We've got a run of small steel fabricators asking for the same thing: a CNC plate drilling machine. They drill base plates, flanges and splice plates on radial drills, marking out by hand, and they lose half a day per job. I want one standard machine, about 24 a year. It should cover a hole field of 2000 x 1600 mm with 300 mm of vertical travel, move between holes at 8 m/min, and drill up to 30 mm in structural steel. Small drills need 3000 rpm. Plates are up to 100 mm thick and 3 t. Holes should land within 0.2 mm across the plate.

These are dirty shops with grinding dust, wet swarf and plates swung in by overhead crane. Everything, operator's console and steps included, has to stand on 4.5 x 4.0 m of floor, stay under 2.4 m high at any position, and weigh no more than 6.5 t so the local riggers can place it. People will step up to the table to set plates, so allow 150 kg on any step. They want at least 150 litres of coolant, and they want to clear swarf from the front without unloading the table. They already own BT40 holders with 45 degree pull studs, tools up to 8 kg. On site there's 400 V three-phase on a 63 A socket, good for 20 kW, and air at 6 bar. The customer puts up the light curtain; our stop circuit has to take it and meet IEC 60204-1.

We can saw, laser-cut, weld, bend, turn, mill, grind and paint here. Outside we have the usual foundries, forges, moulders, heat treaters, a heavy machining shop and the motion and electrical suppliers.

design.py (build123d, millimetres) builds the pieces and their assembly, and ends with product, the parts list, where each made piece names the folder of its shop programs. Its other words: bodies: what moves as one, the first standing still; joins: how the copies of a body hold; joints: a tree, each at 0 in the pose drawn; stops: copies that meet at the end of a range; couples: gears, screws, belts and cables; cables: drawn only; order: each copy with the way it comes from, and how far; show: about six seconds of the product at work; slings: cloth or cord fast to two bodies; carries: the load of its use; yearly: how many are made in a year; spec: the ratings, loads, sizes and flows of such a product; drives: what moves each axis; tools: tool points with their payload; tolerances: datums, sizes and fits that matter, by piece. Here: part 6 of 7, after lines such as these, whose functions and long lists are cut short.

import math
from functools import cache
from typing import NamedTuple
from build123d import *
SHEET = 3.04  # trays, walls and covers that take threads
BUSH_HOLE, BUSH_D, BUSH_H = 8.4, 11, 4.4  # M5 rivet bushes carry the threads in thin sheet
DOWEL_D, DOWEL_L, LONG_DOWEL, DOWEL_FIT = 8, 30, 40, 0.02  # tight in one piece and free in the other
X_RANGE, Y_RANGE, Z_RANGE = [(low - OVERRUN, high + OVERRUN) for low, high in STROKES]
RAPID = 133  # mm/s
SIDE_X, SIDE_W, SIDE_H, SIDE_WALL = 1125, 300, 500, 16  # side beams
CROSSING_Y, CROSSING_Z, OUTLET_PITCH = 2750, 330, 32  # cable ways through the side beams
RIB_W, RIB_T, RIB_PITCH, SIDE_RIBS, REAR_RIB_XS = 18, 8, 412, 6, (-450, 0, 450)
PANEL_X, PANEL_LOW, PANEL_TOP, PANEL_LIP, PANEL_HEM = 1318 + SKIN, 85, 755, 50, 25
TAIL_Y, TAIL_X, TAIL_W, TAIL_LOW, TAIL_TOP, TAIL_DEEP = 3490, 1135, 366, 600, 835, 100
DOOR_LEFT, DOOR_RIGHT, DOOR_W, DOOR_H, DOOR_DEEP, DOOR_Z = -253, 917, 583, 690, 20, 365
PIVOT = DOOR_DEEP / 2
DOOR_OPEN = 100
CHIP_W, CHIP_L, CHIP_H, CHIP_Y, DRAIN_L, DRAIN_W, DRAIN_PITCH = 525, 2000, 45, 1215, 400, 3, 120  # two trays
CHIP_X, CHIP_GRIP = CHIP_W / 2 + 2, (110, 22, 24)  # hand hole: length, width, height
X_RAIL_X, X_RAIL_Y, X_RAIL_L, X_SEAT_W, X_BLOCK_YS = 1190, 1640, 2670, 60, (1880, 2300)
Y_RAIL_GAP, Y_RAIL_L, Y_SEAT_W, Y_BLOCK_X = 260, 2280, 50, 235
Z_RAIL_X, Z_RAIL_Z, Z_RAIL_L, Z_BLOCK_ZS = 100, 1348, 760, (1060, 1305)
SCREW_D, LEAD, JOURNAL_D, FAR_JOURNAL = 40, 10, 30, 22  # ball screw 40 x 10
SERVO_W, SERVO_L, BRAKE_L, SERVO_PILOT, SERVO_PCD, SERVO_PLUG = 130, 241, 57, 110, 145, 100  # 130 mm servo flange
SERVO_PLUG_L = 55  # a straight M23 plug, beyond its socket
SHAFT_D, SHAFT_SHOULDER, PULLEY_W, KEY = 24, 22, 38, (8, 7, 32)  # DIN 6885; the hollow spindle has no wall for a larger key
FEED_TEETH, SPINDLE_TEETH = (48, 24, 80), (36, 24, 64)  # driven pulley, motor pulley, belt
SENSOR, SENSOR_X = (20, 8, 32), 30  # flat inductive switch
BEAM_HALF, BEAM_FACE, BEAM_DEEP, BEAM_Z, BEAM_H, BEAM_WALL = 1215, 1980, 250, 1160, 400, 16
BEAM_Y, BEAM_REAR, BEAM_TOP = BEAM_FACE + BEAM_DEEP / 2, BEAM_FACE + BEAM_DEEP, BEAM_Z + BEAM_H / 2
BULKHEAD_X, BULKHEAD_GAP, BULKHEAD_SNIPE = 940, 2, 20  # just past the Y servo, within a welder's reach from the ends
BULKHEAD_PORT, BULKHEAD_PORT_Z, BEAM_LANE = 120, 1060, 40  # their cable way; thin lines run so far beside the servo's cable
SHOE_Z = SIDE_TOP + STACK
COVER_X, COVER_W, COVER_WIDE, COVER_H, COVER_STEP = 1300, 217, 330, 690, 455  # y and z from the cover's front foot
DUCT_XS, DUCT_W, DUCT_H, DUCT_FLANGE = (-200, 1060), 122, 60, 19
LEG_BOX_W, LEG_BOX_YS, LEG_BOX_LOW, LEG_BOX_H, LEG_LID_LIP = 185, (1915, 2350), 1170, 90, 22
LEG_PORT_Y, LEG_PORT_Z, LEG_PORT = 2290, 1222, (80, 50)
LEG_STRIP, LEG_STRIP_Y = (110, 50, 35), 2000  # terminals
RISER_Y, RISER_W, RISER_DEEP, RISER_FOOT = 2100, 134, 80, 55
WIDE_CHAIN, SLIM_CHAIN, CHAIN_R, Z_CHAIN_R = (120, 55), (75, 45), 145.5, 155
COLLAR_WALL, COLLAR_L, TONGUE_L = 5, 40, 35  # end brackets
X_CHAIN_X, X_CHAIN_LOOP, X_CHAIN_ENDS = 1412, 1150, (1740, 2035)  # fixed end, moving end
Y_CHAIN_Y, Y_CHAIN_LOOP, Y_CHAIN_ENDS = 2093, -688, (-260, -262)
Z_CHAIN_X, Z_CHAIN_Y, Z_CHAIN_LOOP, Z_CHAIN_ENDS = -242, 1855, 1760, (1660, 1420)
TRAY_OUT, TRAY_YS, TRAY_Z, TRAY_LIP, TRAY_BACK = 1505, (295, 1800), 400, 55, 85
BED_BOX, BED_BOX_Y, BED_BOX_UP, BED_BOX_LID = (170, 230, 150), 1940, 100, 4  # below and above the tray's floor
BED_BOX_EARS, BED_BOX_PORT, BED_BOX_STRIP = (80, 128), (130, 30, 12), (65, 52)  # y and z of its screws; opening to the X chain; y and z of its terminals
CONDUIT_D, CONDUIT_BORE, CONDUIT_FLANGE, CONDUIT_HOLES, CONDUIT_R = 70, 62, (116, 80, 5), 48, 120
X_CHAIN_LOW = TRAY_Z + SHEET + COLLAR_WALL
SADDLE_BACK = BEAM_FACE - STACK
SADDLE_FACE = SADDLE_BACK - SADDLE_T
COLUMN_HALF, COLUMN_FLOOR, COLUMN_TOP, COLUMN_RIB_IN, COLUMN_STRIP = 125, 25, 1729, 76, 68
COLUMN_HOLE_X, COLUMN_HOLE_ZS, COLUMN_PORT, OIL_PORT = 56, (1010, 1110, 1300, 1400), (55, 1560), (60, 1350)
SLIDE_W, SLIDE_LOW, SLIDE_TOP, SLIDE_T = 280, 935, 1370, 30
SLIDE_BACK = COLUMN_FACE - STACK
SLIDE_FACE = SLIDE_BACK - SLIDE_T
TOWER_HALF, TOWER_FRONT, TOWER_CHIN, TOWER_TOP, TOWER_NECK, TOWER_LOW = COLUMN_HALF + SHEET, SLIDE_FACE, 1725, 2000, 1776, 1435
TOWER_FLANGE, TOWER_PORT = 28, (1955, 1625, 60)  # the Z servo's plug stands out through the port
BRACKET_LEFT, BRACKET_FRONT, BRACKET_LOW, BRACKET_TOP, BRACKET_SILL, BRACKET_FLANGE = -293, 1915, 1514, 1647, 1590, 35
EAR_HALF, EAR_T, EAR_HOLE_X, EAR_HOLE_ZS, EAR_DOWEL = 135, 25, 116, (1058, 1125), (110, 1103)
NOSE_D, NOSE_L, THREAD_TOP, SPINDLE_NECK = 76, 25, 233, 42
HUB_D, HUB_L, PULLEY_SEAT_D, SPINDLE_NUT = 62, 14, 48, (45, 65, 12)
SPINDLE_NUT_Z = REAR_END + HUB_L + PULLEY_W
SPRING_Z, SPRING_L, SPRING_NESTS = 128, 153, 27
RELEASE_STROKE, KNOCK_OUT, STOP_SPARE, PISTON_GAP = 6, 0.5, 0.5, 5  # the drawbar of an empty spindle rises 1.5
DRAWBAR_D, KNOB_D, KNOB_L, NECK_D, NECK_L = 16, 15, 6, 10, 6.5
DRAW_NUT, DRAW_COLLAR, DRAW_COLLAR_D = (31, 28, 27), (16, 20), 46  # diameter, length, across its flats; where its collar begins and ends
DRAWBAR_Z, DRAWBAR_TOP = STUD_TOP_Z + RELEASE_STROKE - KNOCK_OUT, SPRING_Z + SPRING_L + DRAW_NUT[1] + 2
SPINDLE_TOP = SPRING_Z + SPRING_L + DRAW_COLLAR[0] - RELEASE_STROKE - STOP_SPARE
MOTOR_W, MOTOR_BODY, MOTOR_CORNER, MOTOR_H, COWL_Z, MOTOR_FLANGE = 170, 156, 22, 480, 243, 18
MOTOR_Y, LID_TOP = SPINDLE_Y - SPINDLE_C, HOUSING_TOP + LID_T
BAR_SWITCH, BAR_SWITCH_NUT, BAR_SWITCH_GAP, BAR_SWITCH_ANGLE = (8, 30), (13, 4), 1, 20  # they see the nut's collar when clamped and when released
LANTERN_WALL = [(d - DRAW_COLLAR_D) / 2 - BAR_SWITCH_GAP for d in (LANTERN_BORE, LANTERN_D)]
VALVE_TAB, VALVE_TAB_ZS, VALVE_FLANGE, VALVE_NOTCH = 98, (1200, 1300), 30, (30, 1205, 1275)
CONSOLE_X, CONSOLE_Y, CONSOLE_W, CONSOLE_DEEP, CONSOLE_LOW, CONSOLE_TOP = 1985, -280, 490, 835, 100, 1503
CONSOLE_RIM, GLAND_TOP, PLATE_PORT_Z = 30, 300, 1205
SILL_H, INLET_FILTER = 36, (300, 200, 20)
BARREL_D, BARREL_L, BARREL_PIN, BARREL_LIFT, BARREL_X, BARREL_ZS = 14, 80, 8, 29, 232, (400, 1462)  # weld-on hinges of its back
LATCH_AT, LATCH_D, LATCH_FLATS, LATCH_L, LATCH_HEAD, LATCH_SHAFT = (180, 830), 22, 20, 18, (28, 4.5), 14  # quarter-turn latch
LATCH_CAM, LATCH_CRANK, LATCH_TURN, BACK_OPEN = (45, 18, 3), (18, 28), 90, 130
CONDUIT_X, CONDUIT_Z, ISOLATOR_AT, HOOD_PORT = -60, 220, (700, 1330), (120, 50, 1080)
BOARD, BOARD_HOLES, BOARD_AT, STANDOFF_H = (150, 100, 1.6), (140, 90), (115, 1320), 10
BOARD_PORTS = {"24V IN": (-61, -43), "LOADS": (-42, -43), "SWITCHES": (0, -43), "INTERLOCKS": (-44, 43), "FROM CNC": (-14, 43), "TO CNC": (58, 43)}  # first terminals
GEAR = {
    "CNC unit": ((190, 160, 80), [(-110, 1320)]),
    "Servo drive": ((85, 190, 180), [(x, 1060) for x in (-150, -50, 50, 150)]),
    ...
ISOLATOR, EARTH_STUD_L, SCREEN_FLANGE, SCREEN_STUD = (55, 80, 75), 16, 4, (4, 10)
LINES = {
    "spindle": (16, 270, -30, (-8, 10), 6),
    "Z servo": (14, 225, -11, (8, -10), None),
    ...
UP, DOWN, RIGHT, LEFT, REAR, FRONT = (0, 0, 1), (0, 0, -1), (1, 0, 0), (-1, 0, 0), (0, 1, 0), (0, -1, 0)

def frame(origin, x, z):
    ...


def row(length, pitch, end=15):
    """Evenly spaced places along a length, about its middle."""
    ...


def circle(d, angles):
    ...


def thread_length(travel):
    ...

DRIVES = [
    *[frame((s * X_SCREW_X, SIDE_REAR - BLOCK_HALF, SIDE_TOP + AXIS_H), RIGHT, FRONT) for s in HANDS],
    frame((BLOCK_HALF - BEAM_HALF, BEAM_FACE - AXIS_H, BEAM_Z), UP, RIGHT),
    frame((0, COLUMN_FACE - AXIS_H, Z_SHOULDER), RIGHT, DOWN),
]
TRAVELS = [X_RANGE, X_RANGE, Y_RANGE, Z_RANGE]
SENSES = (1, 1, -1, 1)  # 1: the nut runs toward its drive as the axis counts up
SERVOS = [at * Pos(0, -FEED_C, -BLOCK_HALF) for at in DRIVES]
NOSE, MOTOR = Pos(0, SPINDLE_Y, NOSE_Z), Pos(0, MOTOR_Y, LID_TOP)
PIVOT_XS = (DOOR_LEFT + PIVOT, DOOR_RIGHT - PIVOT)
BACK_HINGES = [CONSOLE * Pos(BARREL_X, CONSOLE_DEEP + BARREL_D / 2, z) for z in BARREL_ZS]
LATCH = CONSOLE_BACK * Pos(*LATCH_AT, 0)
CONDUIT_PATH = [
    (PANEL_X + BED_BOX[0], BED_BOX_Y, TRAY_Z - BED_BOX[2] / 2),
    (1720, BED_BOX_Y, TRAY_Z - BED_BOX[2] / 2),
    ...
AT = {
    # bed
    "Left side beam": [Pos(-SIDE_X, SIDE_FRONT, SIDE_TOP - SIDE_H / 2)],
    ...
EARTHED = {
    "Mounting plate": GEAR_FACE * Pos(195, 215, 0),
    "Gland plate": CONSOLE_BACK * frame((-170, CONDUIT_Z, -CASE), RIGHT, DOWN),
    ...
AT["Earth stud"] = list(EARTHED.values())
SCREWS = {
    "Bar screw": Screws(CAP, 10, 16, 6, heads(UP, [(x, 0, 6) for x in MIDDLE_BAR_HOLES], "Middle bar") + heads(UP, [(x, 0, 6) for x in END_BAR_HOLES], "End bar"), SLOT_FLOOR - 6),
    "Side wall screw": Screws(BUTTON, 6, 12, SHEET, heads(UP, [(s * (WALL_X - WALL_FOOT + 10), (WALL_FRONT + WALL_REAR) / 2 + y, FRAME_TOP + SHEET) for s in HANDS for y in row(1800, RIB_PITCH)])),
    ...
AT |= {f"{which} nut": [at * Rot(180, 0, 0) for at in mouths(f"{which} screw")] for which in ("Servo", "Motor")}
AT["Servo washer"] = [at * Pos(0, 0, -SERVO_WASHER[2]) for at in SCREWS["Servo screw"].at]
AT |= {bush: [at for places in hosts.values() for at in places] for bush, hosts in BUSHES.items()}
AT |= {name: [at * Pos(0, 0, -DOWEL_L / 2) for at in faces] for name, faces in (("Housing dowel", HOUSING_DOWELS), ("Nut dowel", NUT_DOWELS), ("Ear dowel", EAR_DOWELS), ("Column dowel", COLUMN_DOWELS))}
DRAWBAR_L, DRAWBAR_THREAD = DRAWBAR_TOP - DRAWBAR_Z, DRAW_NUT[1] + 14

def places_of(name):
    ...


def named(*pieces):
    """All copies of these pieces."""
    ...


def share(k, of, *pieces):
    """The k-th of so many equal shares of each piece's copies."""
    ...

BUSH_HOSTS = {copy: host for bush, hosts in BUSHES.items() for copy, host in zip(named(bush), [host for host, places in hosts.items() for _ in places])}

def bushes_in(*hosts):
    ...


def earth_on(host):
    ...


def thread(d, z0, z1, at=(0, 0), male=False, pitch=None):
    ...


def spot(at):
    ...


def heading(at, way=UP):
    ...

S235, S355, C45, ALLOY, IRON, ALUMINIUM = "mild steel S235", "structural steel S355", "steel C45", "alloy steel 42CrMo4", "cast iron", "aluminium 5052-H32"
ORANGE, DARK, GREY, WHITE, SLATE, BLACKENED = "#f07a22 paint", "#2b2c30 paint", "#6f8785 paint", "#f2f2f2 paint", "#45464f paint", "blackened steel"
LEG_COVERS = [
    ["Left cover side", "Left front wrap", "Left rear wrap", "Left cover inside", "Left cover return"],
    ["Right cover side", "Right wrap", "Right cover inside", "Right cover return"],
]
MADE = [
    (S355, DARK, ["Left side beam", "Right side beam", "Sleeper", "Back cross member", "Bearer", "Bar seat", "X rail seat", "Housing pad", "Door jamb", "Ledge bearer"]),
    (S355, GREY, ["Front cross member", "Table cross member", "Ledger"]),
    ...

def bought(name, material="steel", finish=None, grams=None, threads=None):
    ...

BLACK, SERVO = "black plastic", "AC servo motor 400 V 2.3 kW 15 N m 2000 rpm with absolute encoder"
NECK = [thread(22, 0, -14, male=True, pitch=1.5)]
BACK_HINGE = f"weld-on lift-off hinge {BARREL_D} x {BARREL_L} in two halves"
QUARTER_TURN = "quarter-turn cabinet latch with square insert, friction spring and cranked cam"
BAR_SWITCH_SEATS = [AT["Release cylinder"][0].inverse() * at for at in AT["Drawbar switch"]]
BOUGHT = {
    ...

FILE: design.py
    "Release cylinder": bought(
        f"air-over-oil tool release cylinder 15 kN at 6 bar, stroke set to {PISTON_GAP + RELEASE_STROKE} mm by its stop plate", "aluminium", "#3a3b40 paint", 5500,
        [{**thread(BAR_SWITCH[0], 0, 0, pitch=1), "from": spot(at * Pos(0, 0, LANTERN_WALL[1])), "to": spot(at * Pos(0, 0, LANTERN_WALL[0]))} for at in BAR_SWITCH_SEATS],
    ),
    "Drawbar switch": bought("inductive switch M8 x 1, 24 V PNP, 2 mm, with lock nut", "brass", "chrome", threads=[thread(BAR_SWITCH[0], LANTERN_WALL[1], 0, male=True, pitch=1)]),
    "Release valve": bought("solenoid valve 5/2 24 V 3 W", "aluminium", grams=300),
    "Screen": bought("15 inch touch screen 24 V 25 W", "glass", "#16233a plastic", 3200),
    "Screen stud": bought("weld stud ISO 13918 M{} x {}".format(*SCREEN_STUD), finish="copper", threads=[thread(SCREEN_STUD[0], SCREEN_STUD[1], 0, male=True)]),
    "Screen nut": {"bought": f"ISO4032 M{SCREEN_STUD[0]}"},
    "Emergency stop": bought("emergency stop button 22 mm, two break contacts", "PC", "red plastic", 70, NECK),
    "Key switch": bought("key switch 22 mm", "zinc", "chrome", 80, NECK),
    "Start button": bought("push button 22 mm, green", "PC", "green plastic", 45, NECK),
    "Stop button": bought("push button 22 mm, red", "PC", "red plastic", 45, NECK),
    "Release button": bought("push button 22 mm, black", "PC", BLACK, 45, NECK),
    "Isolator handle": bought("padlockable handle 22 mm", "PC", "red plastic", 60, NECK),  # it turns the switch behind the wall by a square shaft, left undrawn
    "Isolator": bought("main switch 400 V 63 A, three poles, with terminal shrouds", "PC", "grey plastic", 250, [thread(22, 0, -15, pitch=1.5)]),
    "Button nut": bought("panel nut M22 x 1.5", "PA6", BLACK, threads=[thread(22, 0, -6, pitch=1.5)]),
    "Mains inlet": bought("mains inlet CEE 400 V 63 A, five poles", "PA6", "red plastic", 600),
    "Filter fan": bought("filter fan 24 V 30 W", "ABS", "#d8d8d8 plastic", 3000),
    "Inlet filter": bought("air inlet grille with filter mat IP54", "ABS", "#d8d8d8 plastic", 350),
    **{f"Back hinge {half}": bought(BACK_HINGE, S235, WHITE) for half in ("pin", "socket")},
    "Latch housing": bought(QUARTER_TURN, "zinc", "chrome", threads=[thread(LATCH_D, 0, -LATCH_L, male=True, pitch=1.5)]),
    "Latch cam": bought(QUARTER_TURN, finish="zinc steel"),
    "Latch nut": bought("earthing nut M22 x 1.5", finish="zinc steel", threads=[thread(LATCH_D, 0, -6, pitch=1.5)]),
    "Board standoff": bought("hexagon standoff M3 x 10", "brass", threads=[thread(3, 0, -6, male=True), thread(3, STANDOFF_H, STANDOFF_H - 7)]),
    "Castor fork": bought("swivel castor 75 with plate and brake", finish="zinc steel", grams=330),
    "Castor wheel": bought("swivel castor 75 with plate and brake", "PA6", BLACK, 110),
    **{
        piece: bought(name, "ABS", "grey plastic", grams)
        for piece, name, grams in (
            ("CNC unit", "CNC unit 24 V 40 W, five axes", 1500),
            ("Servo drive", "servo drive 400 V 3 kW, 8 A, 24 A peak, with safe torque off", 2800),
            ("Spindle drive", "spindle drive 400 V 7.5 kW, 18 A, 36 A peak, with braking resistor, safe torque off and standstill contact", 6500),
            ("Line filter", "line filter 400 V 50 A", 1800),
            ("Power supply", "power supply 24 V 20 A", 1300),
            ("Breaker", "circuit breaker 400 V 50 A, three poles", 380),
            ("Servo breaker", "circuit breaker 400 V 16 A, three poles", 340),
            ("Spindle breaker", "circuit breaker 400 V 32 A, three poles", 360),
            ("Control breaker", "circuit breaker 400 V 6 A, two poles", 250),
            ("Motor breaker", "motor circuit breaker 400 V 1 A, three poles", 280),
            ("Contactor", "contactor 400 V 50 A, coil 24 V", 900),
            ("Safety relay", "safety relay 24 V, two channels, three instant and two off-delayed contacts", 300),
            ("Control terminals", "terminal strip 24 V, twenty ways, with fuses", 250),
            ("Terminal block", "earth and neutral bars", 900),
        )
    },
}
PIECES = {**{name: {"folder": name.lower().replace(" ", "_"), "material": material, "finish": finish} for material, finish, names in MADE for name in names}, **BOUGHT}
PIECES["Spindle shaft"]["threads"] = [thread(SPINDLE_NUT[0], SPINDLE_NUT_Z, THREAD_TOP, male=True, pitch=1.5)]
PIECES["Drawbar"]["threads"] = [thread(DRAWBAR_D, DRAWBAR_L - DRAWBAR_THREAD, DRAWBAR_L, male=True, pitch=2)]
PIECES["Drawbar nut"]["threads"] = [thread(DRAWBAR_D, 0, DRAW_NUT[1], pitch=2)]

# ================================================================ what moves as one
FEEDS = ("left X", "right X", "Y", "Z")
BALL_SCREWS, BALL_NUTS = named("X ball screw", "Y ball screw", "Z ball screw"), named("X ball nut", "Y ball nut", "Z ball nut")
SERVO_CASES, SERVO_SHAFTS = named("Servo case", "Braked servo case"), named("Servo shaft", "Braked servo shaft")


def shaft_fittings(k):
    return [f"{name}-{k + 1}" for name in ("Key", "End washer", "Lock washer", "Pulley screw")]


def feed_fixed(k):
    """What of a feed drive is screwed to the frame."""
    return [SERVO_CASES[k], *share(k, 4, "Bearing housing", "Buffer", "Thrust bearing outer", "Far bearing outer", "Drive plate", "Feed belt", "Housing screw", "Housing dowel", "Drive plate screw", "Servo screw", "Servo washer", "Servo nut")]


def feed_nut(k):
    return [BALL_NUTS[k], *share(k, 4, "Nut housing", "Nut spacer", "Nut dowel", "Ball nut screw")]


BODIES = {
    "bed": named("Left side beam"),
    "gantry": [
        *named("Gantry beam", "Beam bulkhead", "Y rail seat", "Gantry leg", "Left shoe", "Right shoe", "Gusset", "Cover stay", "X block", "X block screw", "X nut housing screw", "Y rail", "Y rail screw"),
        *named("Bellows plate", "Bellows plate screw", "Lower bellows guide", "Upper bellows guide", "Guide screw", "Cable duct", "Duct screw", *LEG_COVERS[0], *LEG_COVERS[1], "Cover screw"),
        *named("Leg box", "Leg box brace", "Leg box lid", "Cable riser", "Leg box screw", "Brace screw", "Leg lid screw", "Leg terminals", "Terminal screw", "Way cover bellows Y", "Sleeved cable chain Y"),
        *named("Housing pad")[4:], *named("X bellows frame")[2:6], *named("X frame screw")[4:12],
        *named("Bellows spacer", "Oil manifold", "Manifold screw", "Leg grommet"), *earth_on("Gantry beam"), *bushes_in("Cable riser", "Right cover side", "Leg box"),
        *feed_nut(0), *feed_nut(1), *feed_fixed(2), *share(1, 3, "Limit switch", "Switch screw"), *[copy for k in (1, 2) for copy in share(k, 4, "Wide chain end", "Wide chain screw")],
    ],
    "saddle": [
        *named("Saddle", "Y block", "Y block screw", "Saddle wiper", "Wiper screw", "Z column", "Column screw", "Z rail", "Z rail screw", "Tower cover", "Tower cheek", "Tower back", "Tower cap", "Tower screw"),
        *named("Tower cap screw", "Chain bracket", "Chain shelf", "Chain bracket screw", "Way cover bellows Z", "Sleeved cable chain Z", "Tower grommet"),
        *named("Housing spacer", "Column dowel", "Y bellows frame", "Y frame screw"), *share(0, 2, "Z bellows frame", "Z frame screw"), *bushes_in("Tower cover", "Tower cap", "Chain bracket"),
        *feed_nut(2), *feed_fixed(3), *share(2, 3, "Limit switch", "Switch screw"), *share(3, 4, "Wide chain end", "Wide chain screw"), *share(0, 2, "Nut housing screw", "Slim chain end", "Slim chain screw"),
    ],
    "head": [
        *named("Z slide", "Z block", "Z block screw", "Chain arm", "Chain arm screw", "Spindle housing", "Spindle housing screw", "Spindle sleeve", "Sleeve screw", "Nose cap", "Nose cap screw"),
        *named("Front bearing outer", "Rear bearing outer", "Motor plate", "Motor plate screw", "Spindle motor case", "Motor screw", "Motor nut", "Spindle belt", "Release cylinder", "Release screw"),
        *named("Valve plate", "Valve cover", "Valve cover cheek", "Release valve", "Valve plate screw", "Valve screw", "Valve cover screw"),
        *named("Cylinder plate", "Cylinder plate screw", "Tension bar", "Tension bar screw", "Draw screw", "Sight plug", "Drawbar switch"), *share(1, 2, "Z bellows frame", "Z frame screw"),
        *named("Ear dowel", "Coolant nozzle", "Nozzle screw", "Release button"), "Button nut-5", *bushes_in("Valve plate"),
        *feed_nut(3), *share(1, 2, "Nut housing screw", "Slim chain end", "Slim chain screw"),
    ],
    "spindle": [
        *named("Spindle shaft", "Front bearing inner", "Rear bearing inner", "Bearing spacer", "Spindle pulley", "Spindle lock nut", "Drive key", "Drive key screw"),
        *named("Drawbar", "Disc spring stack", "Drawbar nut", "Gripper jaw", "Garter spring", "Tool holder", "Twist drill", "Drill set screw"), "Key-10",
    ],
    "spindle motor": [*named("Spindle motor shaft", "Motor pulley"), *shaft_fittings(8)],
    **{f"{feed} screw": [BALL_SCREWS[k], *share(k, 4, "Thrust bearing inner", "Far bearing inner", "Circlip", "Screw lock nut", "Screw pulley"), *shaft_fittings(2 * k)] for k, feed in enumerate(FEEDS)},
    **{f"{feed} servo": [SERVO_SHAFTS[k], *share(k, 4, "Servo pulley"), *shaft_fittings(2 * k + 1)] for k, feed in enumerate(FEEDS)},
    **{f"{side} door": share(k, 2, "Door", "Door lug", "Door pull") for k, side in enumerate(("left", "right"))},
    "console door": [*named("Console back", "Back hinge socket", "Latch housing", "Latch nut", "Filter fan", "Inlet filter", "Fan screw", "Filter screw"), *bushes_in("Console back"), *earth_on("Console back")],
    "console latch": named("Latch cam"),
}  # fmt: skip


def joined(how, pieces, hosts):
    """Joins the copies to the hosts, so many to each in turn."""
    many = max(len(pieces), len(hosts))
    return [[pieces[k * len(pieces) // many], hosts[k * len(hosts) // many], how] for k in range(many)]


def each_to_all(how, pieces, hosts):
    return [[piece, host, how] for piece in pieces for host in hosts]


SIDE_BEAMS, SHOES, CONSOLE_SIDES = named("Left side beam", "Right side beam"), named("Left shoe", "Right shoe"), named("Console left side", "Console right side")
JOINS = [
    # MIG fillets on the frames, stitched TIG on the covers; bed and gantry are stress-relieved at 600 C between the roughing and the finishing of their seats
    *each_to_all("weld", named("Sleeper", "Front cross member", "Table cross member", "Back cross member"), SIDE_BEAMS),
    *each_to_all("weld", named("Bearer", "Front cross member", "Table cross member"), named("Ledger")),
    *[join for name in ("Ledger", "X rail seat", "End plate", "Tail cheek", "Panel post") for join in joined("weld", named(name), SIDE_BEAMS)],
    *joined("weld", named("Tray boss"), SIDE_BEAMS[1:]),
    *joined("weld", named("Housing pad"), [*SIDE_BEAMS, "Gantry beam-1"]),
    *joined("weld", named("Bar seat"), named("Bearer")),
    *each_to_all("weld", named("Bellows track"), named("Front cross member", "Table cross member", "Back cross member")),
    *joined("weld", named("Foot pad"), named("Sleeper")),
    *[join for name in ("Tail belly", "Tail plate") for join in joined("weld", named(name), named("Tail cheek"))],
    *joined("weld", named("Door jamb"), named("Front cross member")),
    *joined("weld", named("Hinge lug"), named("Door jamb")),
    *joined("weld", named("Ledge bearer"), named("Door jamb")),
    *joined("weld", named("Chip slope"), named("Ledger")),
    *joined("weld", named("Tank front", "Tank end", "Tank weir", "Tray runner"), named("Coolant tank")),
    *joined("weld", named("Drain cock"), named("Tank front")),
    *joined("weld", named("Wall rib")[: 2 * SIDE_RIBS], named("Side wall")),
    *joined("weld", named("Wall rib")[2 * SIDE_RIBS :], named("Rear wall")),
    *joined("weld", named("Corner lid"), named("Left corner cover", "Right corner cover")),
    *joined("weld", named("Door lug"), named("Door")),
    *each_to_all("weld", named("Tread bearer", "Stair hanger"), named("Stringer")),
    *joined("weld", named("Beam bulkhead", "Y rail seat", "Gantry leg"), named("Gantry beam")),
    *[join for name in ("Gantry leg", "Gusset") for join in joined("weld", named(name), SHOES)],
    *joined("weld", named("Gusset"), named("Gantry leg")),
    *joined("weld", named("Cover stay"), [host for shoe_ in SHOES for host in (shoe_, shoe_, "Gantry beam-1")]),
    *joined("weld", named("Left front wrap", "Left rear wrap", "Right wrap"), named("Left cover side", "Left cover side", "Right cover side")),
    *joined("weld", named("Left cover inside", "Left cover return", "Right cover inside", "Right cover return"), named("Left front wrap", "Left rear wrap", "Right wrap", "Right wrap")),
    *joined("weld", named("Cable riser", "Tower back", "Chain shelf"), named("Leg box", "Tower cover", "Chain bracket")),
    *joined("weld", named("Leg box brace"), named("Leg box")),
    *joined("weld", named("Tower cheek"), named("Tower cover", "Tower back")),
    *joined("weld", named("Valve cover cheek"), named("Valve cover")),
    *each_to_all("weld", named("Console floor", "Console front", "Console sill"), CONSOLE_SIDES),
    *joined("weld", named("Plate rail"), CONSOLE_SIDES),
    *joined("weld", named("Console sill", "Gland plate lip"), named("Console front", "Gland plate")),
    *joined("weld", named("Back hinge pin", "Back hinge socket"), named("Console right side", "Console back")),
    *joined("weld", named("Hood cheek"), named("Hood")),
    # studs are shot on with a stud welder, those of bed and gantry after the furnace
    *joined("weld", named("Screen stud"), named("Hood")),
    *joined("weld", named("Earth stud"), named(*EARTHED)),
    # the tank stands on the sleepers, and the trays lie loose on its runners
    *joined("rests", named("Coolant tank"), named("Sleeper")[:3]),
    *each_to_all("rests", named("Chip tray"), named("Tray runner")[2:]),
    *joined("press", named("Jamb plug"), named("Door jamb")),
    *joined("press", named("Hinge pin"), named("Hinge lug")),
    *joined("snap", named("Door pull"), named("Door")),
    *[[copy, f"{host}-1", "press"] for copy, host in BUSH_HOSTS.items()],  # their serrated shanks are then flared
    # the two holes of a dowel are reamed as one after the pieces have been lined up
    *joined("press", named("Housing dowel"), [*SIDE_BEAMS, *named("Gantry beam", "Z column")]),
    *joined("press", named("Nut dowel"), named("Nut housing")),
    *joined("press", named("Ear dowel"), named("Z slide")),
    *joined("press", named("Column dowel"), named("Saddle")),
    *joined("glue", named("Buffer"), named("Bearing housing")),
    # Bearing seats are k5 on the shafts and H6 in the housings, and are drawn at their nominal size. The drive plates and the nose cap
    # nip the outer rings by 0.02, set by grinding housings and sleeve to the measured rings; the spindle's rear pair floats, as do the screws' far bearings
    *[join for name in ("Thrust bearing inner", "Far bearing inner") for join in joined("press", named(name), BALL_SCREWS)],
    *joined("press", named("Front bearing inner", "Rear bearing inner"), named("Spindle shaft")),
    *joined("clamp", named("Gripper jaw"), named("Drawbar")),  # the jaws hook over its knob, and the garter spring holds them there
    *joined("clamp", named("Garter spring"), named("Gripper jaw")),
    # the cloth of a bellows is bonded to its end frames, which are screwed on
    *joined("glue", named("Way cover bellows X front"), named("X bellows frame")[0:2]),
    *joined("glue", named("Way cover bellows X front"), named("X bellows frame")[2:4]),
    *joined("glue", named("Way cover bellows X rear"), named("X bellows frame")[4:6]),
    *joined("glue", named("Way cover bellows X rear"), named("X bellows frame")[6:8]),
    *[join for ends in ("Bellows plate", "Y bellows frame") for join in joined("glue", named("Way cover bellows Y"), named(ends))],
    *joined("glue", named("Way cover bellows Z"), named("Z bellows frame")),
    # a chain's sleeve is bonded into its end brackets; the last links are pinned to them, and are left undrawn
    *joined("glue", named("Sleeved cable chain X", "Sleeved cable chain Y", "Sleeved cable chain Z"), named("Wide chain end", "Slim chain end")),
]
# bellows fold, and the polyamide links in the sleeves roll over; neither comes taut within the travel
SLINGS = [
    *[[copy, "bed", "gantry"] for copy in named("Way cover bellows X front", "Way cover bellows X rear", "Sleeved cable chain X")],
    *[[copy, "gantry", "saddle"] for copy in named("Way cover bellows Y", "Sleeved cable chain Y")],
    *[[copy, "saddle", "head"] for copy in named("Way cover bellows Z", "Sleeved cable chain Z")],
]


def hinge(name, on, at, **more):
    return {"name": name, "type": "hinge", "on": on, "moves": name, "at": spot(at), "axis": heading(at), **more}


CARRIERS, AXES = ("bed", "bed", "gantry", "saddle"), ("X", "X", "Y", "Z")
RETRACTED = {"Z": Z_RANGE[1]}
JOINTS = [
    {"name": "X", "type": "slide", "on": "bed", "moves": "gantry", "at": [X_RAIL_X, BEAM_Y, SHOE_Z], "axis": REAR, "range": X_RANGE, "after": RETRACTED},
    {"name": "Y", "type": "slide", "on": "gantry", "moves": "saddle", "at": [0, SADDLE_BACK, BEAM_Z], "axis": RIGHT, "range": Y_RANGE, "after": RETRACTED},
    {"name": "Z", "type": "slide", "on": "saddle", "moves": "head", "at": [0, SLIDE_BACK, BEAM_Z], "axis": UP, "range": Z_RANGE, "after": {"X": 100}},
    hinge("spindle", "head", NOSE),
    hinge("spindle motor", "head", MOTOR),
    *[hinge(f"{feed} screw", on, at) for feed, on, at in zip(FEEDS, CARRIERS, DRIVES)],
    *[hinge(f"{feed} servo", on, at) for feed, on, at in zip(FEEDS, CARRIERS, SERVOS)],
    # open, a door swings by hand and lifts off its pins; shut, its magnet holds it
    *[hinge(f"{side} door", "bed", frame((x, PIVOT, DOOR_Z), RIGHT, way), range=[0, DOOR_OPEN], lifts_off=True, holds_by="hand") for side, x, way in zip(("left", "right"), PIVOT_XS, (DOWN, UP))],
    hinge("console door", "bed", BACK_HINGES[0] * Rot(180, 0, 0), range=[0, BACK_OPEN], after={"console latch": LATCH_TURN}, lifts_off=True, holds_by="hand"),
    hinge("console latch", "console door", LATCH * Rot(180, 0, 0), range=[0, LATCH_TURN], holds_by=named("Latch housing", "Latch cam")),
]
STOPS = [{"joint": AXES[k], "at": TRAVELS[k][:: -SENSES[k]][end], "between": [f"Buffer-{2 * k + end + 1}", BALL_NUTS[k]]} for k in range(1, 4) for end in range(2)]
COUPLES = [
    *[{"follows": f"{feed} screw", "drive": AXES[k], "ratio": SENSES[k] * 360 / LEAD, "between": [BALL_SCREWS[k], BALL_NUTS[k]], "unit": True} for k, feed in enumerate(FEEDS)],
    *[{"follows": f"{feed} servo", "drive": f"{feed} screw", "between": share(k, 4, "Servo pulley", "Screw pulley"), "belt": f"Feed belt-{k + 1}"} for k, feed in enumerate(FEEDS)],
    {"follows": "spindle motor", "drive": "spindle", "between": named("Motor pulley", "Spindle pulley"), "belt": "Spindle belt-1"},
]
SERVO_TORQUE, EFFICIENCY = 15, 0.85  # N m; of belt and screw together
MOTOR_TORQUES, BELT_EFFICIENCY = (48, 70), 0.98  # the spindle motor's rated and peak N m
SPINDLE_RATED, SPINDLE_PEAK = [int(torque * SPINDLE_TEETH[0] / SPINDLE_TEETH[1] * BELT_EFFICIENCY) for torque in MOTOR_TORQUES]
THRUST_N = round(SERVO_TORQUE * FEED_TEETH[0] / FEED_TEETH[1] * 2 * math.pi / (LEAD / 1000) * EFFICIENCY, -2)
MOTORS = [
    *[{"joint": AXES[k], "by": [SERVO_CASES[k], SERVO_SHAFTS[k]], "rated": THRUST_N, "peak": 2 * THRUST_N, "speed": RAPID, "brake": AXES[k] == "Z"} for k in range(4)],
    {"joint": "spindle", "by": named("Spindle motor case", "Spindle motor shaft"), "rated": SPINDLE_RATED, "peak": SPINDLE_PEAK, "speed": 3000 * 6},
]


# ================================================================ order of assembly
def put(copies, way, travel):
    return [{"put": copies, "from": list(way), "travel": travel}]


def put_via(copies, *moves):
    return [{"put": copies, "path": [list(move) for move in moves]}]


def put_along(copies, way, travel):
    """Each copy comes along a way in its own coordinates; those that come alike share a step."""
    steps = {}
    for copy in copies:
        name, number = copy.rsplit("-", 1)
        steps.setdefault(tuple(heading(places_of(name)[int(number) - 1], way)), []).append(copy)
    return [step for world, alike in steps.items() for step in put(alike, world, travel)]


def from_sides(copies, travel):
    """The first half comes from the left, the second from the right."""
    return put(copies[: len(copies) // 2], LEFT, travel) + put(copies[len(copies) // 2 :], RIGHT, travel)


def screw_in(*sets, part=(0, 1)):
    return [step for name in sets for step in put_along(share(*part, name), UP, SCREWS[name].length + SCREWS[name].sink + 2)]


def aside(name, first, *steps):
    """A group that is built on the bench."""
    return [{"group": name, "steps": [{"put": first}, *[step for some in steps for step in some]]}]


def in_place(how, copies):
    """Belts are laid on with the motor slid in, edge strip is fed round its opening, and chains are laid in their loops."""
    return [{"put": [copy], "in_place": how} for copy in copies]


def bush(*hosts):
    return put_along(bushes_in(*hosts), DOWN, BUSH_H)


def stud_on(host):
    return put_along(earth_on(host), UP, 10)


def dowel_in(copies):
    return put_along(copies, UP, DOWEL_L / 2 + 2)


def pulley_on(pulley_, k, out):
    _, washer, lock, end_screw = shaft_fittings(k)
    return put([pulley_], out, PULLEY_W + 2) + put([washer], out, 10) + put([lock], out, 10) + put([end_screw], out, 22)


def feed_drive(k, *motor_way):
    """The screw is built on the bench with its nut and housings and laid on the frame; then its servo and belt."""
    far, near, off = heading(DRIVES[k]), heading(DRIVES[k], DOWN), heading(DRIVES[k], REAR)
    length, feed = thread_length(TRAVELS[k]), FEEDS[k]
    return [
        *[step for end, bearing_ in enumerate(("Thrust", "Far")) for step in aside(
            f"{feed} housing {end + 1}", [f"Bearing housing-{2 * k + end + 1}"], put([f"Buffer-{2 * k + end + 1}"], (far, near)[end], 15),
        )],
        *aside(
            f"{feed} screw", [BALL_SCREWS[k], BALL_NUTS[k]],
            put(share(k, 4, "Nut housing"), far, length), screw_in("Ball nut screw", part=(k, 4)), dowel_in(share(k, 4, "Nut dowel")), put(share(k, 4, "Nut spacer"), off, 25),
            put([f"@{feed} housing 1"], near, 150), put(share(k, 4, "Thrust bearing inner", "Thrust bearing outer"), near, 100), put(share(k, 4, "Screw lock nut"), near, 65),  # with a pin socket
            put([f"@{feed} housing 2"], far, 80), put(share(k, 4, "Far bearing inner", "Far bearing outer"), far, 35), put(share(k, 4, "Circlip"), far, 20),
            put([f"Key-{2 * k + 1}"], off, 20),
        ),
        *put([f"@{feed} screw"], off, 300), *screw_in("Housing screw", part=(k, 4)), *put(share(k, 4, "Housing dowel"), off, 120),  # once the screw is lined up with its rail
        *aside(
            f"{feed} servo", [SERVO_CASES[k], SERVO_SHAFTS[k]],
            put([f"Key-{2 * k + 2}"], off, 20), put(share(k, 4, "Drive plate"), near, 70), put(share(k, 4, "Servo washer"), near, 10), put(share(k, 4, "Servo nut"), far, SERVO_L + BRAKE_L),
            screw_in("Servo screw", part=(k, 4)), pulley_on(f"Servo pulley-{k + 1}", 2 * k + 1, near),
        ),
        *put_via([f"@{feed} servo"], *motor_way), *screw_in("Drive plate screw", part=(k, 4)),
        *pulley_on(f"Screw pulley-{k + 1}", 2 * k, near), *in_place("wound", share(k, 4, "Feed belt")),
    ]  # fmt: skip


def guides(axis, length):
    """The rails are screwed to their seats, and the blocks slid on over one end."""
    rail_, steps = AT[f"{axis} rail"][0], put_along(named(f"{axis} rail"), UP, 100) + screw_in(f"{axis} rail screw")
    for k in range(2):
        slide = length / 2 - (rail_.inverse() * AT[f"{axis} block"][k]).position.X + 100
        steps += put_via(named(f"{axis} block")[k::2], heading(rail_, (slide, 0, 0)), heading(rail_, (0, 0, 150)))
    return steps


JAWS_IN = [put([jaw], way, 20) for jaw, way in zip(named("Gripper jaw"), (RIGHT, REAR, LEFT, FRONT))]
ORDER = [
    # bed
    *aside(
        "bed frame", named("Sleeper"),
        put(named("Foot pad"), DOWN, 30), put(SIDE_BEAMS, UP, 100), put([*named("X rail seat"), *named("Housing pad")[:4]], UP, 50),
        put(named("Chip slope"), UP, 600), put(named("Front cross member", "Table cross member", "Back cross member"), UP, 200), put(named("Ledger"), UP, 200), put(named("Bearer"), UP, 200), put(named("Bar seat"), UP, 50),
        from_sides(named("Panel post"), 50), put(named("Tray boss"), RIGHT, 50), put(named("End plate"), FRONT, 200), put(named("Tail cheek"), REAR, 150), put(named("Tail belly"), DOWN, 400), put(named("Tail plate"), REAR, 100),
        put(named("Bellows track"), UP, 150), put(named("Door jamb"), FRONT, 50), put(named("Ledge bearer"), FRONT, 100), put(named("Hinge lug"), FRONT, 50), stud_on("Right side beam"),
    ),
    {"put": ["@bed frame"]},
    *put(named("Levelling foot"), DOWN, 60), *put(named("Jamb plug", "Hinge pin"), UP, 20),
    *aside("tank", named("Coolant tank"), put(named("Tank weir", "Tray runner"), UP, 90), put(named("Tank front"), FRONT, 20), put(named("Tank end"), REAR, 20), put(named("Drain cock"), FRONT, 20)),
    *put(["@tank"], REAR, TAIL_Y), *put_via(["Chip tray-1"], (2 * CHIP_X, 0, 0), (0, -CHIP_L - 300, 0)), *put(["Chip tray-2"], FRONT, CHIP_L + 300),
    *put(named("Pump lid"), UP, 500), *screw_in("Pump lid screw"), *put(named("Coolant pump"), UP, 600), *screw_in("Pump screw"),
    *put_via(named("Lubricator", "Air unit"), (-130, 0, 0), (0, -900, 0)), *put_via(named("Service screw"), (-150, 0, 0), (0, -900, 0)),
    *put(named("Middle bar", "End bar"), UP, 60), *screw_in("Bar screw"),
    *[step for k in range(2) for step in aside(f"side wall {k + 1}", share(k, 2, "Side wall"), put(named("Wall rib")[k * SIDE_RIBS : (k + 1) * SIDE_RIBS], (RIGHT, LEFT)[k], 40))],
    *put(["@side wall 1", "@side wall 2"], UP, 220), *screw_in("Side wall screw"),
    *aside("rear wall", named("Rear wall"), put(named("Wall rib")[2 * SIDE_RIBS :], FRONT, 40)), *put(["@rear wall"], UP, 220), *screw_in("Rear wall screw"),
    *put(named("Rear deck"), UP, 520), *screw_in("Deck screw"),
    *put_via(named("Left front panel"), (0, 100, 0), (-60, 0, 0)), *put_via(named("Right front panel"), (0, 100, 0), (60, 0, 0)),
    *from_sides(named("Left middle panel", "Left rear panel", "Right middle panel", "Right rear panel"), 60), *screw_in("Panel screw"),
    # X axis
    *guides("X", X_RAIL_L), *put_along(share(0, 3, "Limit switch"), REAR, 20), *screw_in("Switch screw", part=(0, 3)),
    *[step for k in range(2) for step in feed_drive(k, (0, 100, 0), (0, 0, 36), (0, 210, 0), (0, 0, 700))],
    *aside(
        "gantry", SHOES,
        put(named("Gantry leg"), UP, 50), put(named("Gusset"), UP, 200), put(named("Gantry beam"), UP, 50), put([*named("Y rail seat"), *named("Housing pad")[4:]], FRONT, 50), from_sides(named("Cover stay"), 130),
        from_sides(named("Beam bulkhead"), BEAM_HALF - BULKHEAD_X + 10), stud_on("Gantry beam"),
    ),
    *put(["@gantry"], UP, 200), *screw_in("X block screw", "X nut housing screw"), *put(named("Oil manifold"), REAR, 30), *screw_in("Manifold screw"),
    # Y axis
    *put(named("Lower bellows guide", "Upper bellows guide"), FRONT, 200), *screw_in("Guide screw"), *put(named("Cable duct"), UP, 70), *screw_in("Duct screw"),
    *guides("Y", Y_RAIL_L), *put_along(share(1, 3, "Limit switch"), REAR, 20), *screw_in("Switch screw", part=(1, 3)),
    *feed_drive(2, (-400, 0, 0)),
    *put(named("Saddle"), FRONT, 100), *screw_in("Y block screw"), *screw_in("Nut housing screw", part=(0, 2)),
    *put(named("Saddle wiper"), FRONT, 50), *screw_in("Wiper screw"), *put(named("Y bellows frame"), FRONT, 70), *screw_in("Y frame screw"),
    # Z axis
    *put(named("Z column"), FRONT, 100), *screw_in("Column screw"), *put(named("Column dowel"), FRONT, 100),
    *guides("Z", Z_RAIL_L), *put_along(share(2, 3, "Limit switch"), REAR, 80), *screw_in("Switch screw", part=(2, 3)),
    *put(named("Housing spacer"), FRONT, 100), *feed_drive(3, (0, 0, 400)),
    *put(named("Z slide"), FRONT, 100), *screw_in("Z block screw"), *screw_in("Nut housing screw", part=(1, 2)),
    *aside("valve plate", named("Valve plate"), bush("Valve plate")), *put(["@valve plate"], FRONT, 50), *screw_in("Valve plate screw"), *put(named("Release valve"), FRONT, 50), *screw_in("Valve screw"),
    *put(named("Chain arm"), FRONT, 50), *screw_in("Chain arm screw"),
    *put(["Z bellows frame-2"], FRONT, 70), *screw_in("Z frame screw", part=(1, 2)),
    # spindle
    *aside(
        "cartridge", named("Spindle shaft"),
        put(named("Drive key"), DOWN, 20), screw_in("Drive key screw"), put(named("Nose cap"), DOWN, 40),
        *[put(share(k, 3, "Front bearing inner", "Front bearing outer"), UP, SPINDLE_TOP) for k in range(3)],
        put(named("Bearing spacer"), UP, SPINDLE_TOP), put(named("Spindle sleeve"), UP, SPINDLE_TOP), screw_in("Nose cap screw"),
        *[put(share(k, 2, "Rear bearing inner", "Rear bearing outer"), UP, 170) for k in range(2)],
        put(["Key-10"], REAR, 20), put(named("Spindle pulley"), UP, 130), put(named("Spindle lock nut"), UP, 80),
        aside(
            "drawbar", named("Tool holder"), put(named("Twist drill"), DOWN, 50), put(named("Drill set screw"), REAR, 25),
            JAWS_IN[0], put(named("Drawbar"), LEFT, 30), *JAWS_IN[1:], in_place("wound", named("Garter spring")),
        ),
        put(["@drawbar"], DOWN, DRAWBAR_TOP + 10), put(named("Disc spring stack"), UP, SPRING_L + 40), put(named("Drawbar nut"), UP, DRAWBAR_THREAD),
    ),
    *aside(
        "spindle motor", named("Spindle motor case", "Spindle motor shaft"),
        put(named("Motor plate"), DOWN, 70), from_sides(named("Motor nut"), 40), screw_in("Motor screw"), put(["Key-9"], REAR, 20), pulley_on("Motor pulley-1", 8, DOWN),
    ),
    *aside(
        "head", named("Spindle housing"),
        put(["@cartridge"], DOWN, 240), screw_in("Sleeve screw"), in_place("wound", named("Spindle belt")), put(["@spindle motor"], UP, 110),
        put(named("Tension bar"), FRONT, 20), screw_in("Tension bar screw", "Draw screw", "Motor plate screw"), put(named("Sight plug"), LEFT, 20),
        put(named("Cylinder plate"), UP, 550), screw_in("Cylinder plate screw"),
        put(named("Release cylinder"), UP, 550), screw_in("Release screw"), put_along(named("Drawbar switch"), UP, 20),
    ),
    *put(["@head"], FRONT, 100), *screw_in("Spindle housing screw"), *put(named("Ear dowel"), FRONT, EAR_T + DOWEL_L),  # once the spindle is set plumb
    *put(named("Coolant nozzle"), FRONT, 30), *screw_in("Nozzle screw"),
    # covers and chains of the gantry
    *aside("valve cover", named("Valve cover"), from_sides(named("Valve cover cheek"), 20), put(named("Release button"), DOWN, 50), put(["Button nut-5"], UP, 45)),
    *put(["@valve cover"], FRONT, 100), *screw_in("Valve cover screw"),
    *aside("tower", named("Tower cover"), bush("Tower cover"), put(named("Tower back"), REAR, 100), put(named("Tower cheek"), RIGHT, 20), in_place("wound", named("Tower grommet"))),
    *put(["@tower"], UP, 450), *screw_in("Tower screw"), *put_via(["Z bellows frame-1"], (0, 0, -25), (0, -60, 0)), *screw_in("Z frame screw", part=(0, 2)),
    *aside("tower cap", named("Tower cap"), bush("Tower cap")), *put(["@tower cap"], UP, 50), *screw_in("Tower cap screw"),
    *aside("chain bracket", named("Chain bracket"), bush("Chain bracket"), put(named("Chain shelf"), REAR, 50)), *put(["@chain bracket"], LEFT, 50), *screw_in("Chain bracket screw"),
    *put_along(named("Bellows spacer"), UP, 20), *put(named("Bellows plate"), FRONT, 150), *screw_in("Bellows plate screw"),
    *[step for side, (first, *rest) in zip(("left", "right"), LEG_COVERS) for step in aside(f"{side} leg cover", named(first), bush(first), *[put(named(name), RIGHT if side == "left" else LEFT, 350) for name in rest])],
    *put(["@left leg cover", "@right leg cover"], UP, 750), *screw_in("Cover screw"),
    *put(named("X bellows frame"), UP, 100), *screw_in("X frame screw"),
    *aside("leg box", named("Leg box"), put(named("Cable riser", "Leg box brace"), DOWN, 50), bush("Leg box", "Cable riser")),
    *put(["@leg box"], RIGHT, 50), *screw_in("Leg box screw", "Brace screw"), *in_place("wound", named("Leg grommet")),
    *put(named("Leg terminals"), UP, 100), *screw_in("Terminal screw"),
    # skin of the bed
    *put(named("Tail cap"), REAR, 110), *screw_in("Tail cap screw"),
    *[step for k, side in enumerate(("Left", "Right")) for step in aside(f"corner {k + 1}", named(f"{side} corner cover"), put(share(k, 2, "Corner lid"), UP, 20))],
    *put(["@corner 1", "@corner 2"], FRONT, 300), *screw_in("Corner screw"),
    *aside("chain tray", named("Chain tray"), bush("Chain tray")), *put(["@chain tray"], RIGHT, 50), *screw_in("Chain tray screw"), *put(named("Bed junction box"), RIGHT, 200), *screw_in("Junction box screw"),
    *in_place("wound", named("Cable seal")), *put(named("Junction box lid"), RIGHT, 200), *screw_in("Junction lid screw"),
    *put(named("Wide chain end")[:1], UP, 100), *put_along(named("Wide chain end", "Slim chain end")[1:], UP, 20), *screw_in("Wide chain screw", "Slim chain screw"),
    *in_place("threaded", named("Sleeved cable chain X", "Sleeved cable chain Y", "Sleeved cable chain Z")),
    *put(named("Leg box lid"), UP, 30), *screw_in("Leg lid screw"),

    *in_place("opened", named("Way cover bellows X front", "Way cover bellows X rear", "Way cover bellows Y", "Way cover bellows Z")),
    *put(named("Front panel"), FRONT, 150), *aside("door ledge", named("Door ledge"), bush("Door ledge")), *put(["@door ledge"], FRONT, 250), *put(named("Stair ledge"), FRONT, 250),
    *screw_in("Ledge screw"), *put(named("Door catch"), FRONT, 30), *screw_in("Catch screw"),
    *aside(
        "stair", named("Stringer"),
        put(named("Stair hanger"), REAR, 20), put(named("Tread bearer")[1::2], FRONT, 250), put(named("Tread bearer")[::2], FRONT, 250),
    ),
    *put(["@stair"], FRONT, 200), *screw_in("Stair screw"), *put(named("Tread", "Top tread"), FRONT, 250), *screw_in("Tread screw"),
    *[step for k in range(2) for step in aside(f"door {k + 1}", share(k, 2, "Door"), put(share(k, 2, "Door lug"), REAR, 30), put(share(k, 2, "Door pull"), FRONT, 25))],
    *put_via(["@door 1", "@door 2"], (0, 0, 12), (0, -100, 0)),
    # console
    *aside(
        "console", named("Console floor"),
        from_sides(CONSOLE_SIDES, 50), put_along(named("Plate rail"), RIGHT, 20), put(named("Back hinge pin"), REAR, 20), bush("Console left side", "Console right side"),
        put(named("Console front"), FRONT, 900), put(named("Console sill"), REAR, 20), stud_on("Console right side"), in_place("wound", ["Hood grommet-1"]),
    ),
    *aside(
        "switchgear", named("Mounting plate"),
        bush("Mounting plate"), stud_on("Mounting plate"), in_place("wound", ["Hood grommet-2"]), put(named(*GEAR, "Board standoff"), REAR, 220),
        screw_in("Switchgear screw"), put(named("Interface board"), REAR, 220), screw_in("Board screw"),
    ),
    *aside(
        "hood", named("Hood"),
        bush("Hood"), stud_on("Hood"), put_along(named("Screen stud"), UP, 10), from_sides(named("Hood cheek"), 20), put_along(named("Screen"), DOWN, 50), put_along(named("Screen nut"), UP, 10),
        put_along(named("Emergency stop", "Key switch", "Start button", "Stop button"), UP, 50), put_along(named("Button nut")[:4], DOWN, 45),
        put(named("Console shelf"), FRONT, 20), screw_in("Shelf screw"),
    ),
    *aside(
        "console back", named("Console back"),
        put(named("Back hinge socket"), REAR, 20), bush("Console back"), stud_on("Console back"), put(named("Filter fan", "Inlet filter"), REAR, 40), screw_in("Fan screw", "Filter screw"),
    ),
    *aside("gland plate", named("Gland plate"), put(named("Gland plate lip"), FRONT, 20), bush("Gland plate"), stud_on("Gland plate"), put(named("Mains inlet"), REAR, 40), screw_in("Inlet screw")),
    *aside(
        "wired console", ["@console"],
        *[put(share(k, 4, "Castor fork", "Castor wheel"), DOWN, 20) for k in range(4)], screw_in("Castor screw"),
        put(["@switchgear"], REAR, 300), screw_in("Mounting plate screw"),
        put(named("Isolator handle"), RIGHT, 20), put_via(named("Isolator"), (-40, 0, 0), (0, 300, 0)), put(["@hood"], FRONT, 300), screw_in("Hood screw"),
        put_via(["@console back"], (0, 0, BARREL_LIFT + 2), (-3, 0, 0), (0, 100, 0)), put(named("Latch housing"), REAR, 25),
        *[put_via([copy], (0, -30, 0), (50, 0, CONDUIT_Z - LATCH_AT[1]), (0, 100, 0)) for copy in named("Latch nut", "Latch cam")],
        put_via(["@gland plate"], (0, 0, -SILL_H / 2), (0, 50, 0)), screw_in("Gland plate screw"),
    ),
    *put(["@wired console"], FRONT, 300), *put_via(named("Floor conduit"), (40, 40, 0), (0, 0, 300)), *screw_in("Conduit screw"),
    # the plate is clamped on the table
    *put(named("Work plate"), FRONT, 1500), *put_along(named("T-nut"), RIGHT, 300), *put(named("Clamp stud", "Heel pad"), UP, 40),
    *put(named("Clamp strap"), UP, 130), *put(named("Heel bolt"), UP, 130), *put(named("Clamp washer"), UP, 100), *put(named("Clamp nut"), UP, 100),
]  # fmt: skip

# ================================================================ cables and hoses
# Supply rails
#   400 V, 50 A, three-phase: mains inlet > 5 x 10 mm2 cable > shrouded isolator, so that nothing else is live when it is off; from there three
#   cores of 10 mm2 > breaker > line filter > contactors 1 and 2 in series > the breakers of the five drives.
#   400 V, 16 A: a breaker and 2.5 mm2 cores to each servo drive. 400 V, 32 A: a breaker and 6 mm2 cores to the spindle drive.
#   400 V, 1 A: contactor 2 > motor breaker > contactor 3 > coolant pump.
#   24 V, 20 A: line filter > control breaker > power supply > control terminals, and from a fuse each to CNC with screen, safety relay, filter fan
#   and interface board. The board's three outputs go by the control terminals to brake, valve and contactor coil.
#   Safe 24 V: interface board > two force-guided contacts of the safety relay in series > back to the board, where it alone feeds its three relays' contacts.
#   Earth: the bar of the terminal block > a stud each on console shell, mounting plate, gland plate, back, hood, bed and gantry; motors by a core of their cables.
#   The power supply's 0 V is bonded to that bar, so that an earth fault in a 24 V line blows its fuse.
#   Air, 6 bar: air unit > hose through the three chains > release valve > both sides of the release cylinder.
#   Oil: lubricator > X chain > manifold on the beam > a metered tube to each of the four ball nuts.
#   Coolant: tank > pump > hose through the three chains > nozzle > table > slopes > slotted tray > tank.
# Loads
#   Servos, 8 A rated and 24 A peak: drives 1 to 4, each by one 14 mm hybrid cable of 4 x 2.5 mm2 with encoder pair.
#   Z brake, 24 V 0.9 A: safe 24 V > relay K1 of the board > brake pair of the Z servo's cable. A Zener diode lets it close at once.
#   Spindle motor, 18 A rated and 36 A peak: spindle drive, by a 16 mm cable of 4 x 6 mm2; its encoder by an 8 mm cable.
#   Release valve, 0.13 A: safe 24 V > standstill contact of the spindle drive > relay K2, which the CNC closes while the release button is pressed.
#   Motor fan, 1 A: the 24 V rail. Valve, fan, button and drawbar switches go by the 10 mm signal cable of 12 x 0.5 mm2 and the terminals in the leg box.
#   Pump contactor and lubricator, 1 A: relay K3; the lubricator by the terminals in the bed's junction box.
#   Ten inputs of the board, each with its lamp, and from there to the CNC: six limit switches, release button, tool clamped, tool released and air
#   pressure; X and air by the bed's box, the others by the leg box. The spindle starts only with the tool clamped.
#   Emergency stop, category 1 of IEC 60204-1: two channels of the safety relay. At once it has the CNC brake all five drives, and drops the safe
#   24 V: the brake closes and the valve stays shut. After 1 s its two delayed contacts drop contactors 1 and 2 and the torque of the five drives,
#   whatever the CNC does. Key, start and stop: inputs of the CNC.
#   The site's light curtain round the table goes to the same relay; it is no part of the machine.
BEND = 3.4  # cable diameters
CORE_10, CORE_6, CORE_2_5, CORE_PITCH, MAINS_CABLE = 6.5, 5, 4, 14, 20  # outside diameters of 10, 6 and 2.5 mm2
LOOP_R, Z_LOOP_R = CHAIN_R - WIDE_CHAIN[1] / 2, Z_CHAIN_R - SLIM_CHAIN[1] / 2
X_LOOP_Z, Y_LOOP_Z = X_CHAIN_LOW + CHAIN_R, BEAM_TOP + COLLAR_WALL + CHAIN_R
OUTLET_YS = [BED_BOX_Y + y for y in row(200, OUTLET_PITCH)]
WIRING_Y, HOSE_Y = CONSOLE_Y + CONSOLE_DEEP - 37, SLIDE_FACE - 19
DOOR_LEAD_L, DOOR_LEAD_IN, DOOR_LEAD_XS, FAN_TERMINAL = 280, 5, (207, 200), (-120, -120, -30)  # the leads to the door's earth stud and fan


def run(body, radius, *corners_):
    """Points and headings along straight runs that are joined by arcs."""
    points = [Vector(p) for p in corners_]
    ways = [(b - a).normalized() for a, b in zip(points, points[1:])]
    marks = [(body, points[0], ways[0])]
    for point, before, after in zip(points[1:], ways, ways[1:]):
        reach = radius * math.tan(math.radians(before.get_angle(after)) / 2)
        marks += [(body, point - before * reach, before), (body, point + after * reach, after)]
    return [*marks, (body, points[-1], ways[-1])]


def laid(line, body, *corners_):
    return run(body, BEND * LINES[line][0], *corners_)


def cable(d, *runs, finish="black rubber"):
    marks = [mark for some in runs for mark in some]
    kept = [mark for k, mark in enumerate(marks) if not k or (mark[1] - marks[k - 1][1]).length > 1]
    return {"d": d, "finish": finish, "through": [[body, [round(v, 1) for v in point], [round(v, 3) + 0 for v in way]] for body, point, way in kept]}


def lead(d, body, *corners_, finish="black rubber"):
    return cable(d, run(body, BEND * d, *corners_), finish=finish)


def terminal(name, k=0, end=-1, across=0):
    """The lower or upper row of terminals on a piece of switchgear."""
    _, height, deep = GEAR[name][0]
    return (AT[name][k] * Pos(across, end * (height / 2 - 12), deep)).position


def board_port(name, k=0):
    """On top of the k-th terminal of one of the board's blocks."""
    x, y = BOARD_PORTS[name]
    return (AT["Interface board"][0] * Pos(x - math.copysign(5.08 * k, y), y, BOARD[2] + 13)).position


def jumper(d, a, b, finish="black rubber"):
    return lead(d, "bed", a, (a.X, WIRING_Y, a.Z), (b.X, WIRING_Y, b.Z), b, finish=finish)


def cores(d, a, b, count=3):
    """Single cores side by side."""
    return [jumper(d, a + (x, 0, 0), b + (x, 0, 0)) for x in [(k - (count - 1) / 2) * CORE_PITCH for k in range(count)]]


def to_box_terminals(k, y, z=CROSSING_Z):
    """From the side beam across the floor of the junction box, and up to the k-th of its terminals."""
    x, low, front, high = PANEL_X + 45 + 12 * k, CROSSING_Z - 55, BED_BOX_Y + BED_BOX_STRIP[0], TRAY_Z + BED_BOX_STRIP[1]
    return [(x, y, z), (x, y, low), (x, front - 30, low), (x, front - 30, high), (x, front, high)]


def stud_end(host, beyond=0):
    return (EARTHED[host] * Pos(0, 0, EARTH_STUD_L + beyond)).position


def in_conduit(line):
    angle = LINES[line][1]
    side, up = (0, 0) if angle is None else circle(42, [angle])[0]
    across = lambda way: way.cross(Vector(UP)).normalized()
    return [(body, point + across(way) * side + across(way).cross(way) * up, way) for body, point, way in run("bed", CONDUIT_R, *CONDUIT_PATH[::-1])]


def from_console(line, start):
    """From a terminal down the back of the console and through the floor conduit."""
    conduit, d = in_conduit(line), LINES[line][0]
    x, _, z = conduit[0][1]
    first = start + (0, d / 2, 0)
    past_drives = [(first.X, WIRING_Y, 480)] * (first.Z > 560)
    return laid(line, "bed", first, (first.X, WIRING_Y, first.Z - 45), *past_drives, (x, WIRING_Y - 25, z + 110), (x, WIRING_Y - 25, z), conduit[0][1]) + conduit


def box_mouth(line):
    return in_conduit(line)[-1][1]


def into_bed(line, outlet, *corners_, z=CROSSING_Z):
    """Across the junction box and through the side beam."""
    mouth, y = box_mouth(line), OUTLET_YS[outlet]
    return laid(line, "bed", mouth, mouth - (35, 0, 0), (PANEL_X + 25, y, z), (corners_[0][0], y, z), *corners_)


def x_chain(line, start=None):
    """From the junction box through the X chain and up the riser, to the floor of the leg box."""
    start, x = Vector(start or box_mouth(line)), X_CHAIN_X + LINES[line][2]
    low, high, turn = X_LOOP_Z - LOOP_R, X_LOOP_Z + LOOP_R, X_CHAIN_LOOP - LOOP_R
    return [
        *laid(line, "bed", start, (x, start.Y, start.Z), (x, start.Y, low), (x, X_CHAIN_ENDS[0], low)),
        *run("bed", LOOP_R, (x, X_CHAIN_ENDS[0], low), (x, turn, low), (x, turn, X_LOOP_Z)),
        *run("gantry", LOOP_R, (x, turn, X_LOOP_Z), (x, turn, high), (x, X_CHAIN_ENDS[1], high)),
        *laid(line, "gantry", (x, X_CHAIN_ENDS[1], high), (x, RISER_Y + 50, high), (x, RISER_Y + 50, LEG_BOX_LOW - 30)),
    ]


def leg_port(line):
    return Vector(COVER_X, LEG_PORT_Y + LINES[line][3][0], LEG_PORT_Z + LINES[line][3][1])


def across_leg_box(line):
    x, port = X_CHAIN_X + LINES[line][2], leg_port(line)
    return laid(line, "gantry", (x, RISER_Y + 50, LEG_BOX_LOW - 30), (x, RISER_Y + 50, port.Z), (x, port.Y, port.Z), port)


def from_leg_terminals(line, x):
    port, top = leg_port(line), LEG_BOX_LOW + SHEET + LEG_STRIP[2] + LINES[line][0] / 2
    return laid(line, "gantry", (x, LEG_STRIP_Y + 13, top), (x, RISER_Y, top), (x, port.Y, port.Z), port)


def y_chain_end(line):
    return Vector(Y_CHAIN_ENDS[1], Y_CHAIN_Y - LINES[line][2], Y_LOOP_Z + LOOP_R)


def y_chain(line, start=None):
    """From the leg cover's port, or straight up from a start, over the end of the beam, along the duct and through the Y chain."""
    first = [start] if start else [leg_port(line), (DUCT_XS[1] + 90, leg_port(line).Y, leg_port(line).Z)]
    (x, rear, _), (_, y, high) = first[-1], y_chain_end(line)
    low, turn = Y_LOOP_Z - LOOP_R, Y_CHAIN_LOOP - LOOP_R
    return [
        *laid(line, "gantry", *first, (x, rear, low), (x, y, low), (Y_CHAIN_ENDS[0], y, low)),
        *run("gantry", LOOP_R, (Y_CHAIN_ENDS[0], y, low), (turn, y, low), (turn, y, Y_LOOP_Z)),
        *run("saddle", LOOP_R, (turn, y, Y_LOOP_Z), (turn, y, high), (Y_CHAIN_ENDS[1], y, high)),
    ]


def into_tower(line, *corners_):
    end, x = y_chain_end(line), -TOWER_HALF - 42
    return laid(line, "saddle", end, (x, end.Y, end.Z), (x, *corners_[0][1:]), *corners_)


def under_bracket(line, *corners_):
    """From the end of the Y chain, and up inside the orange bracket."""
    end, drop, dip = y_chain_end(line), -TOWER_HALF - 44, BRACKET_LOW - 10
    return laid(line, "saddle", end, (drop, end.Y, end.Z), (drop, end.Y, dip), (*corners_[0][:2], dip), *corners_)


def to_z_servo():
    x, y, z = servo_plug(3)
    return under_bracket("Z servo", (x - SERVO_PLUG_L - BEND * LINES["Z servo"][0], y, z), (x, y, z))


def z_chain(line, low, *corners_):
    """Under the orange bracket, over the Z chain's arch and down behind the chain arm."""
    x, back, front, crown = Z_CHAIN_X + LINES[line][4], Z_CHAIN_Y + Z_LOOP_R, Z_CHAIN_Y - Z_LOOP_R, Z_CHAIN_LOOP + Z_LOOP_R
    return [
        *under_bracket(line, (x, back, Z_CHAIN_ENDS[0])),
        *run("saddle", Z_LOOP_R, (x, back, Z_CHAIN_ENDS[0]), (x, back, crown), (x, Z_CHAIN_Y, crown)),
        *run("head", Z_LOOP_R, (x, Z_CHAIN_Y, crown), (x, front, crown), (x, front, Z_CHAIN_ENDS[1])),
        *laid(line, "head", (x, front, Z_CHAIN_ENDS[1]), (x, front, low), *corners_),
    ]


def to_motor(line, start, low, plug_z):
    x, y, z = Z_CHAIN_X + LINES[line][4], MOTOR_Y + 10, LID_TOP + plug_z
    way = z_chain(line, low, (x, y + 80, low), (x, y, z), (-MOTOR_BODY / 2 - 22, y, z))
    return cable(LINES[line][0], from_console(line, start), x_chain(line), across_leg_box(line), y_chain(line), way)


def to_valve(line, low, z):
    return z_chain(line, low, (-SLIDE_W / 2 - 20, HOSE_Y, low), (0, HOSE_Y, low), (VALVE_TAB - 20, HOSE_Y, z), (VALVE_X, HOSE_Y, z))


def servo_plug(k):
    return tuple(((AT["Servo case"] + AT["Braked servo case"])[k] * Pos(0, -SERVO_W / 2 - 30, SERVO_PLUG)).position)


def x_switch(k):
    x, y, z = AT["Limit switch"][k].position
    inside, outlet = z - SIDE_WALL - 20, OUTLET_YS[0] + 8 * k - 4
    return lead(4, "bed", (x, y, z), (x, y, inside), (x, outlet, inside), (x, outlet, CROSSING_Z), *to_box_terminals(k, outlet))


def y_switch(k):
    (x, y, z), hole = AT["Limit switch"][k].position, (BEAM_HALF - SERVO_PLUG + 8 * k - 20, BEAM_Z - 110)
    port, lane, turn = leg_port("Z switches"), BEAM_Y - BEAM_LANE, x + 60
    inside = run("gantry", BEND * 4, port, (hole[0], port.Y, port.Z), (hole[0], port.Y, hole[1]), (hole[0], lane, hole[1]), (turn, lane, hole[1]), (turn, y + 36, hole[1]), (x, y + 36, z), (x, y, z))
    return cable(4, from_leg_terminals("Z switches", COVER_X + 40 + 8 * k), inside)


def z_switch(k):
    (x, y, z), (port_x, port_z) = AT["Limit switch"][k].position, COLUMN_PORT
    gap, wall, port_y = SADDLE_FACE + 15, 17 - COLUMN_HALF, TOWER_PORT[0] + 8 * k - 36
    way = [(wall, port_y, TOWER_PORT[1] - 15), (wall, gap, port_z), (port_x, gap, port_z), (port_x, y - 17, port_z), (port_x + 5, y - 17, z), (x + SENSOR[0] / 2, y - 4, z)]
    return cable(4, from_leg_terminals("Z switches", COVER_X + 40 + 8 * k), y_chain("Z switches"), into_tower("Z switches", *way))


def to_hood(d, start, end, x, deep=45, finish="black rubber"):
    """Through the mounting plate and the console's front, to the back of a device in the hood."""
    x, back = CONSOLE_X + x, [(end * Pos(0, 0, -z)).position for z in (65, deep)]
    way = [(x, WIRING_Y, PLATE_PORT_Z), (x, 100, PLATE_PORT_Z), (x, CONSOLE_Y + 60, HOOD_PORT[2]), (x, CONSOLE_Y - 20, HOOD_PORT[2])]
    return lead(d, "bed", start, (start.X, WIRING_Y, start.Z), *way, *back, finish=finish)
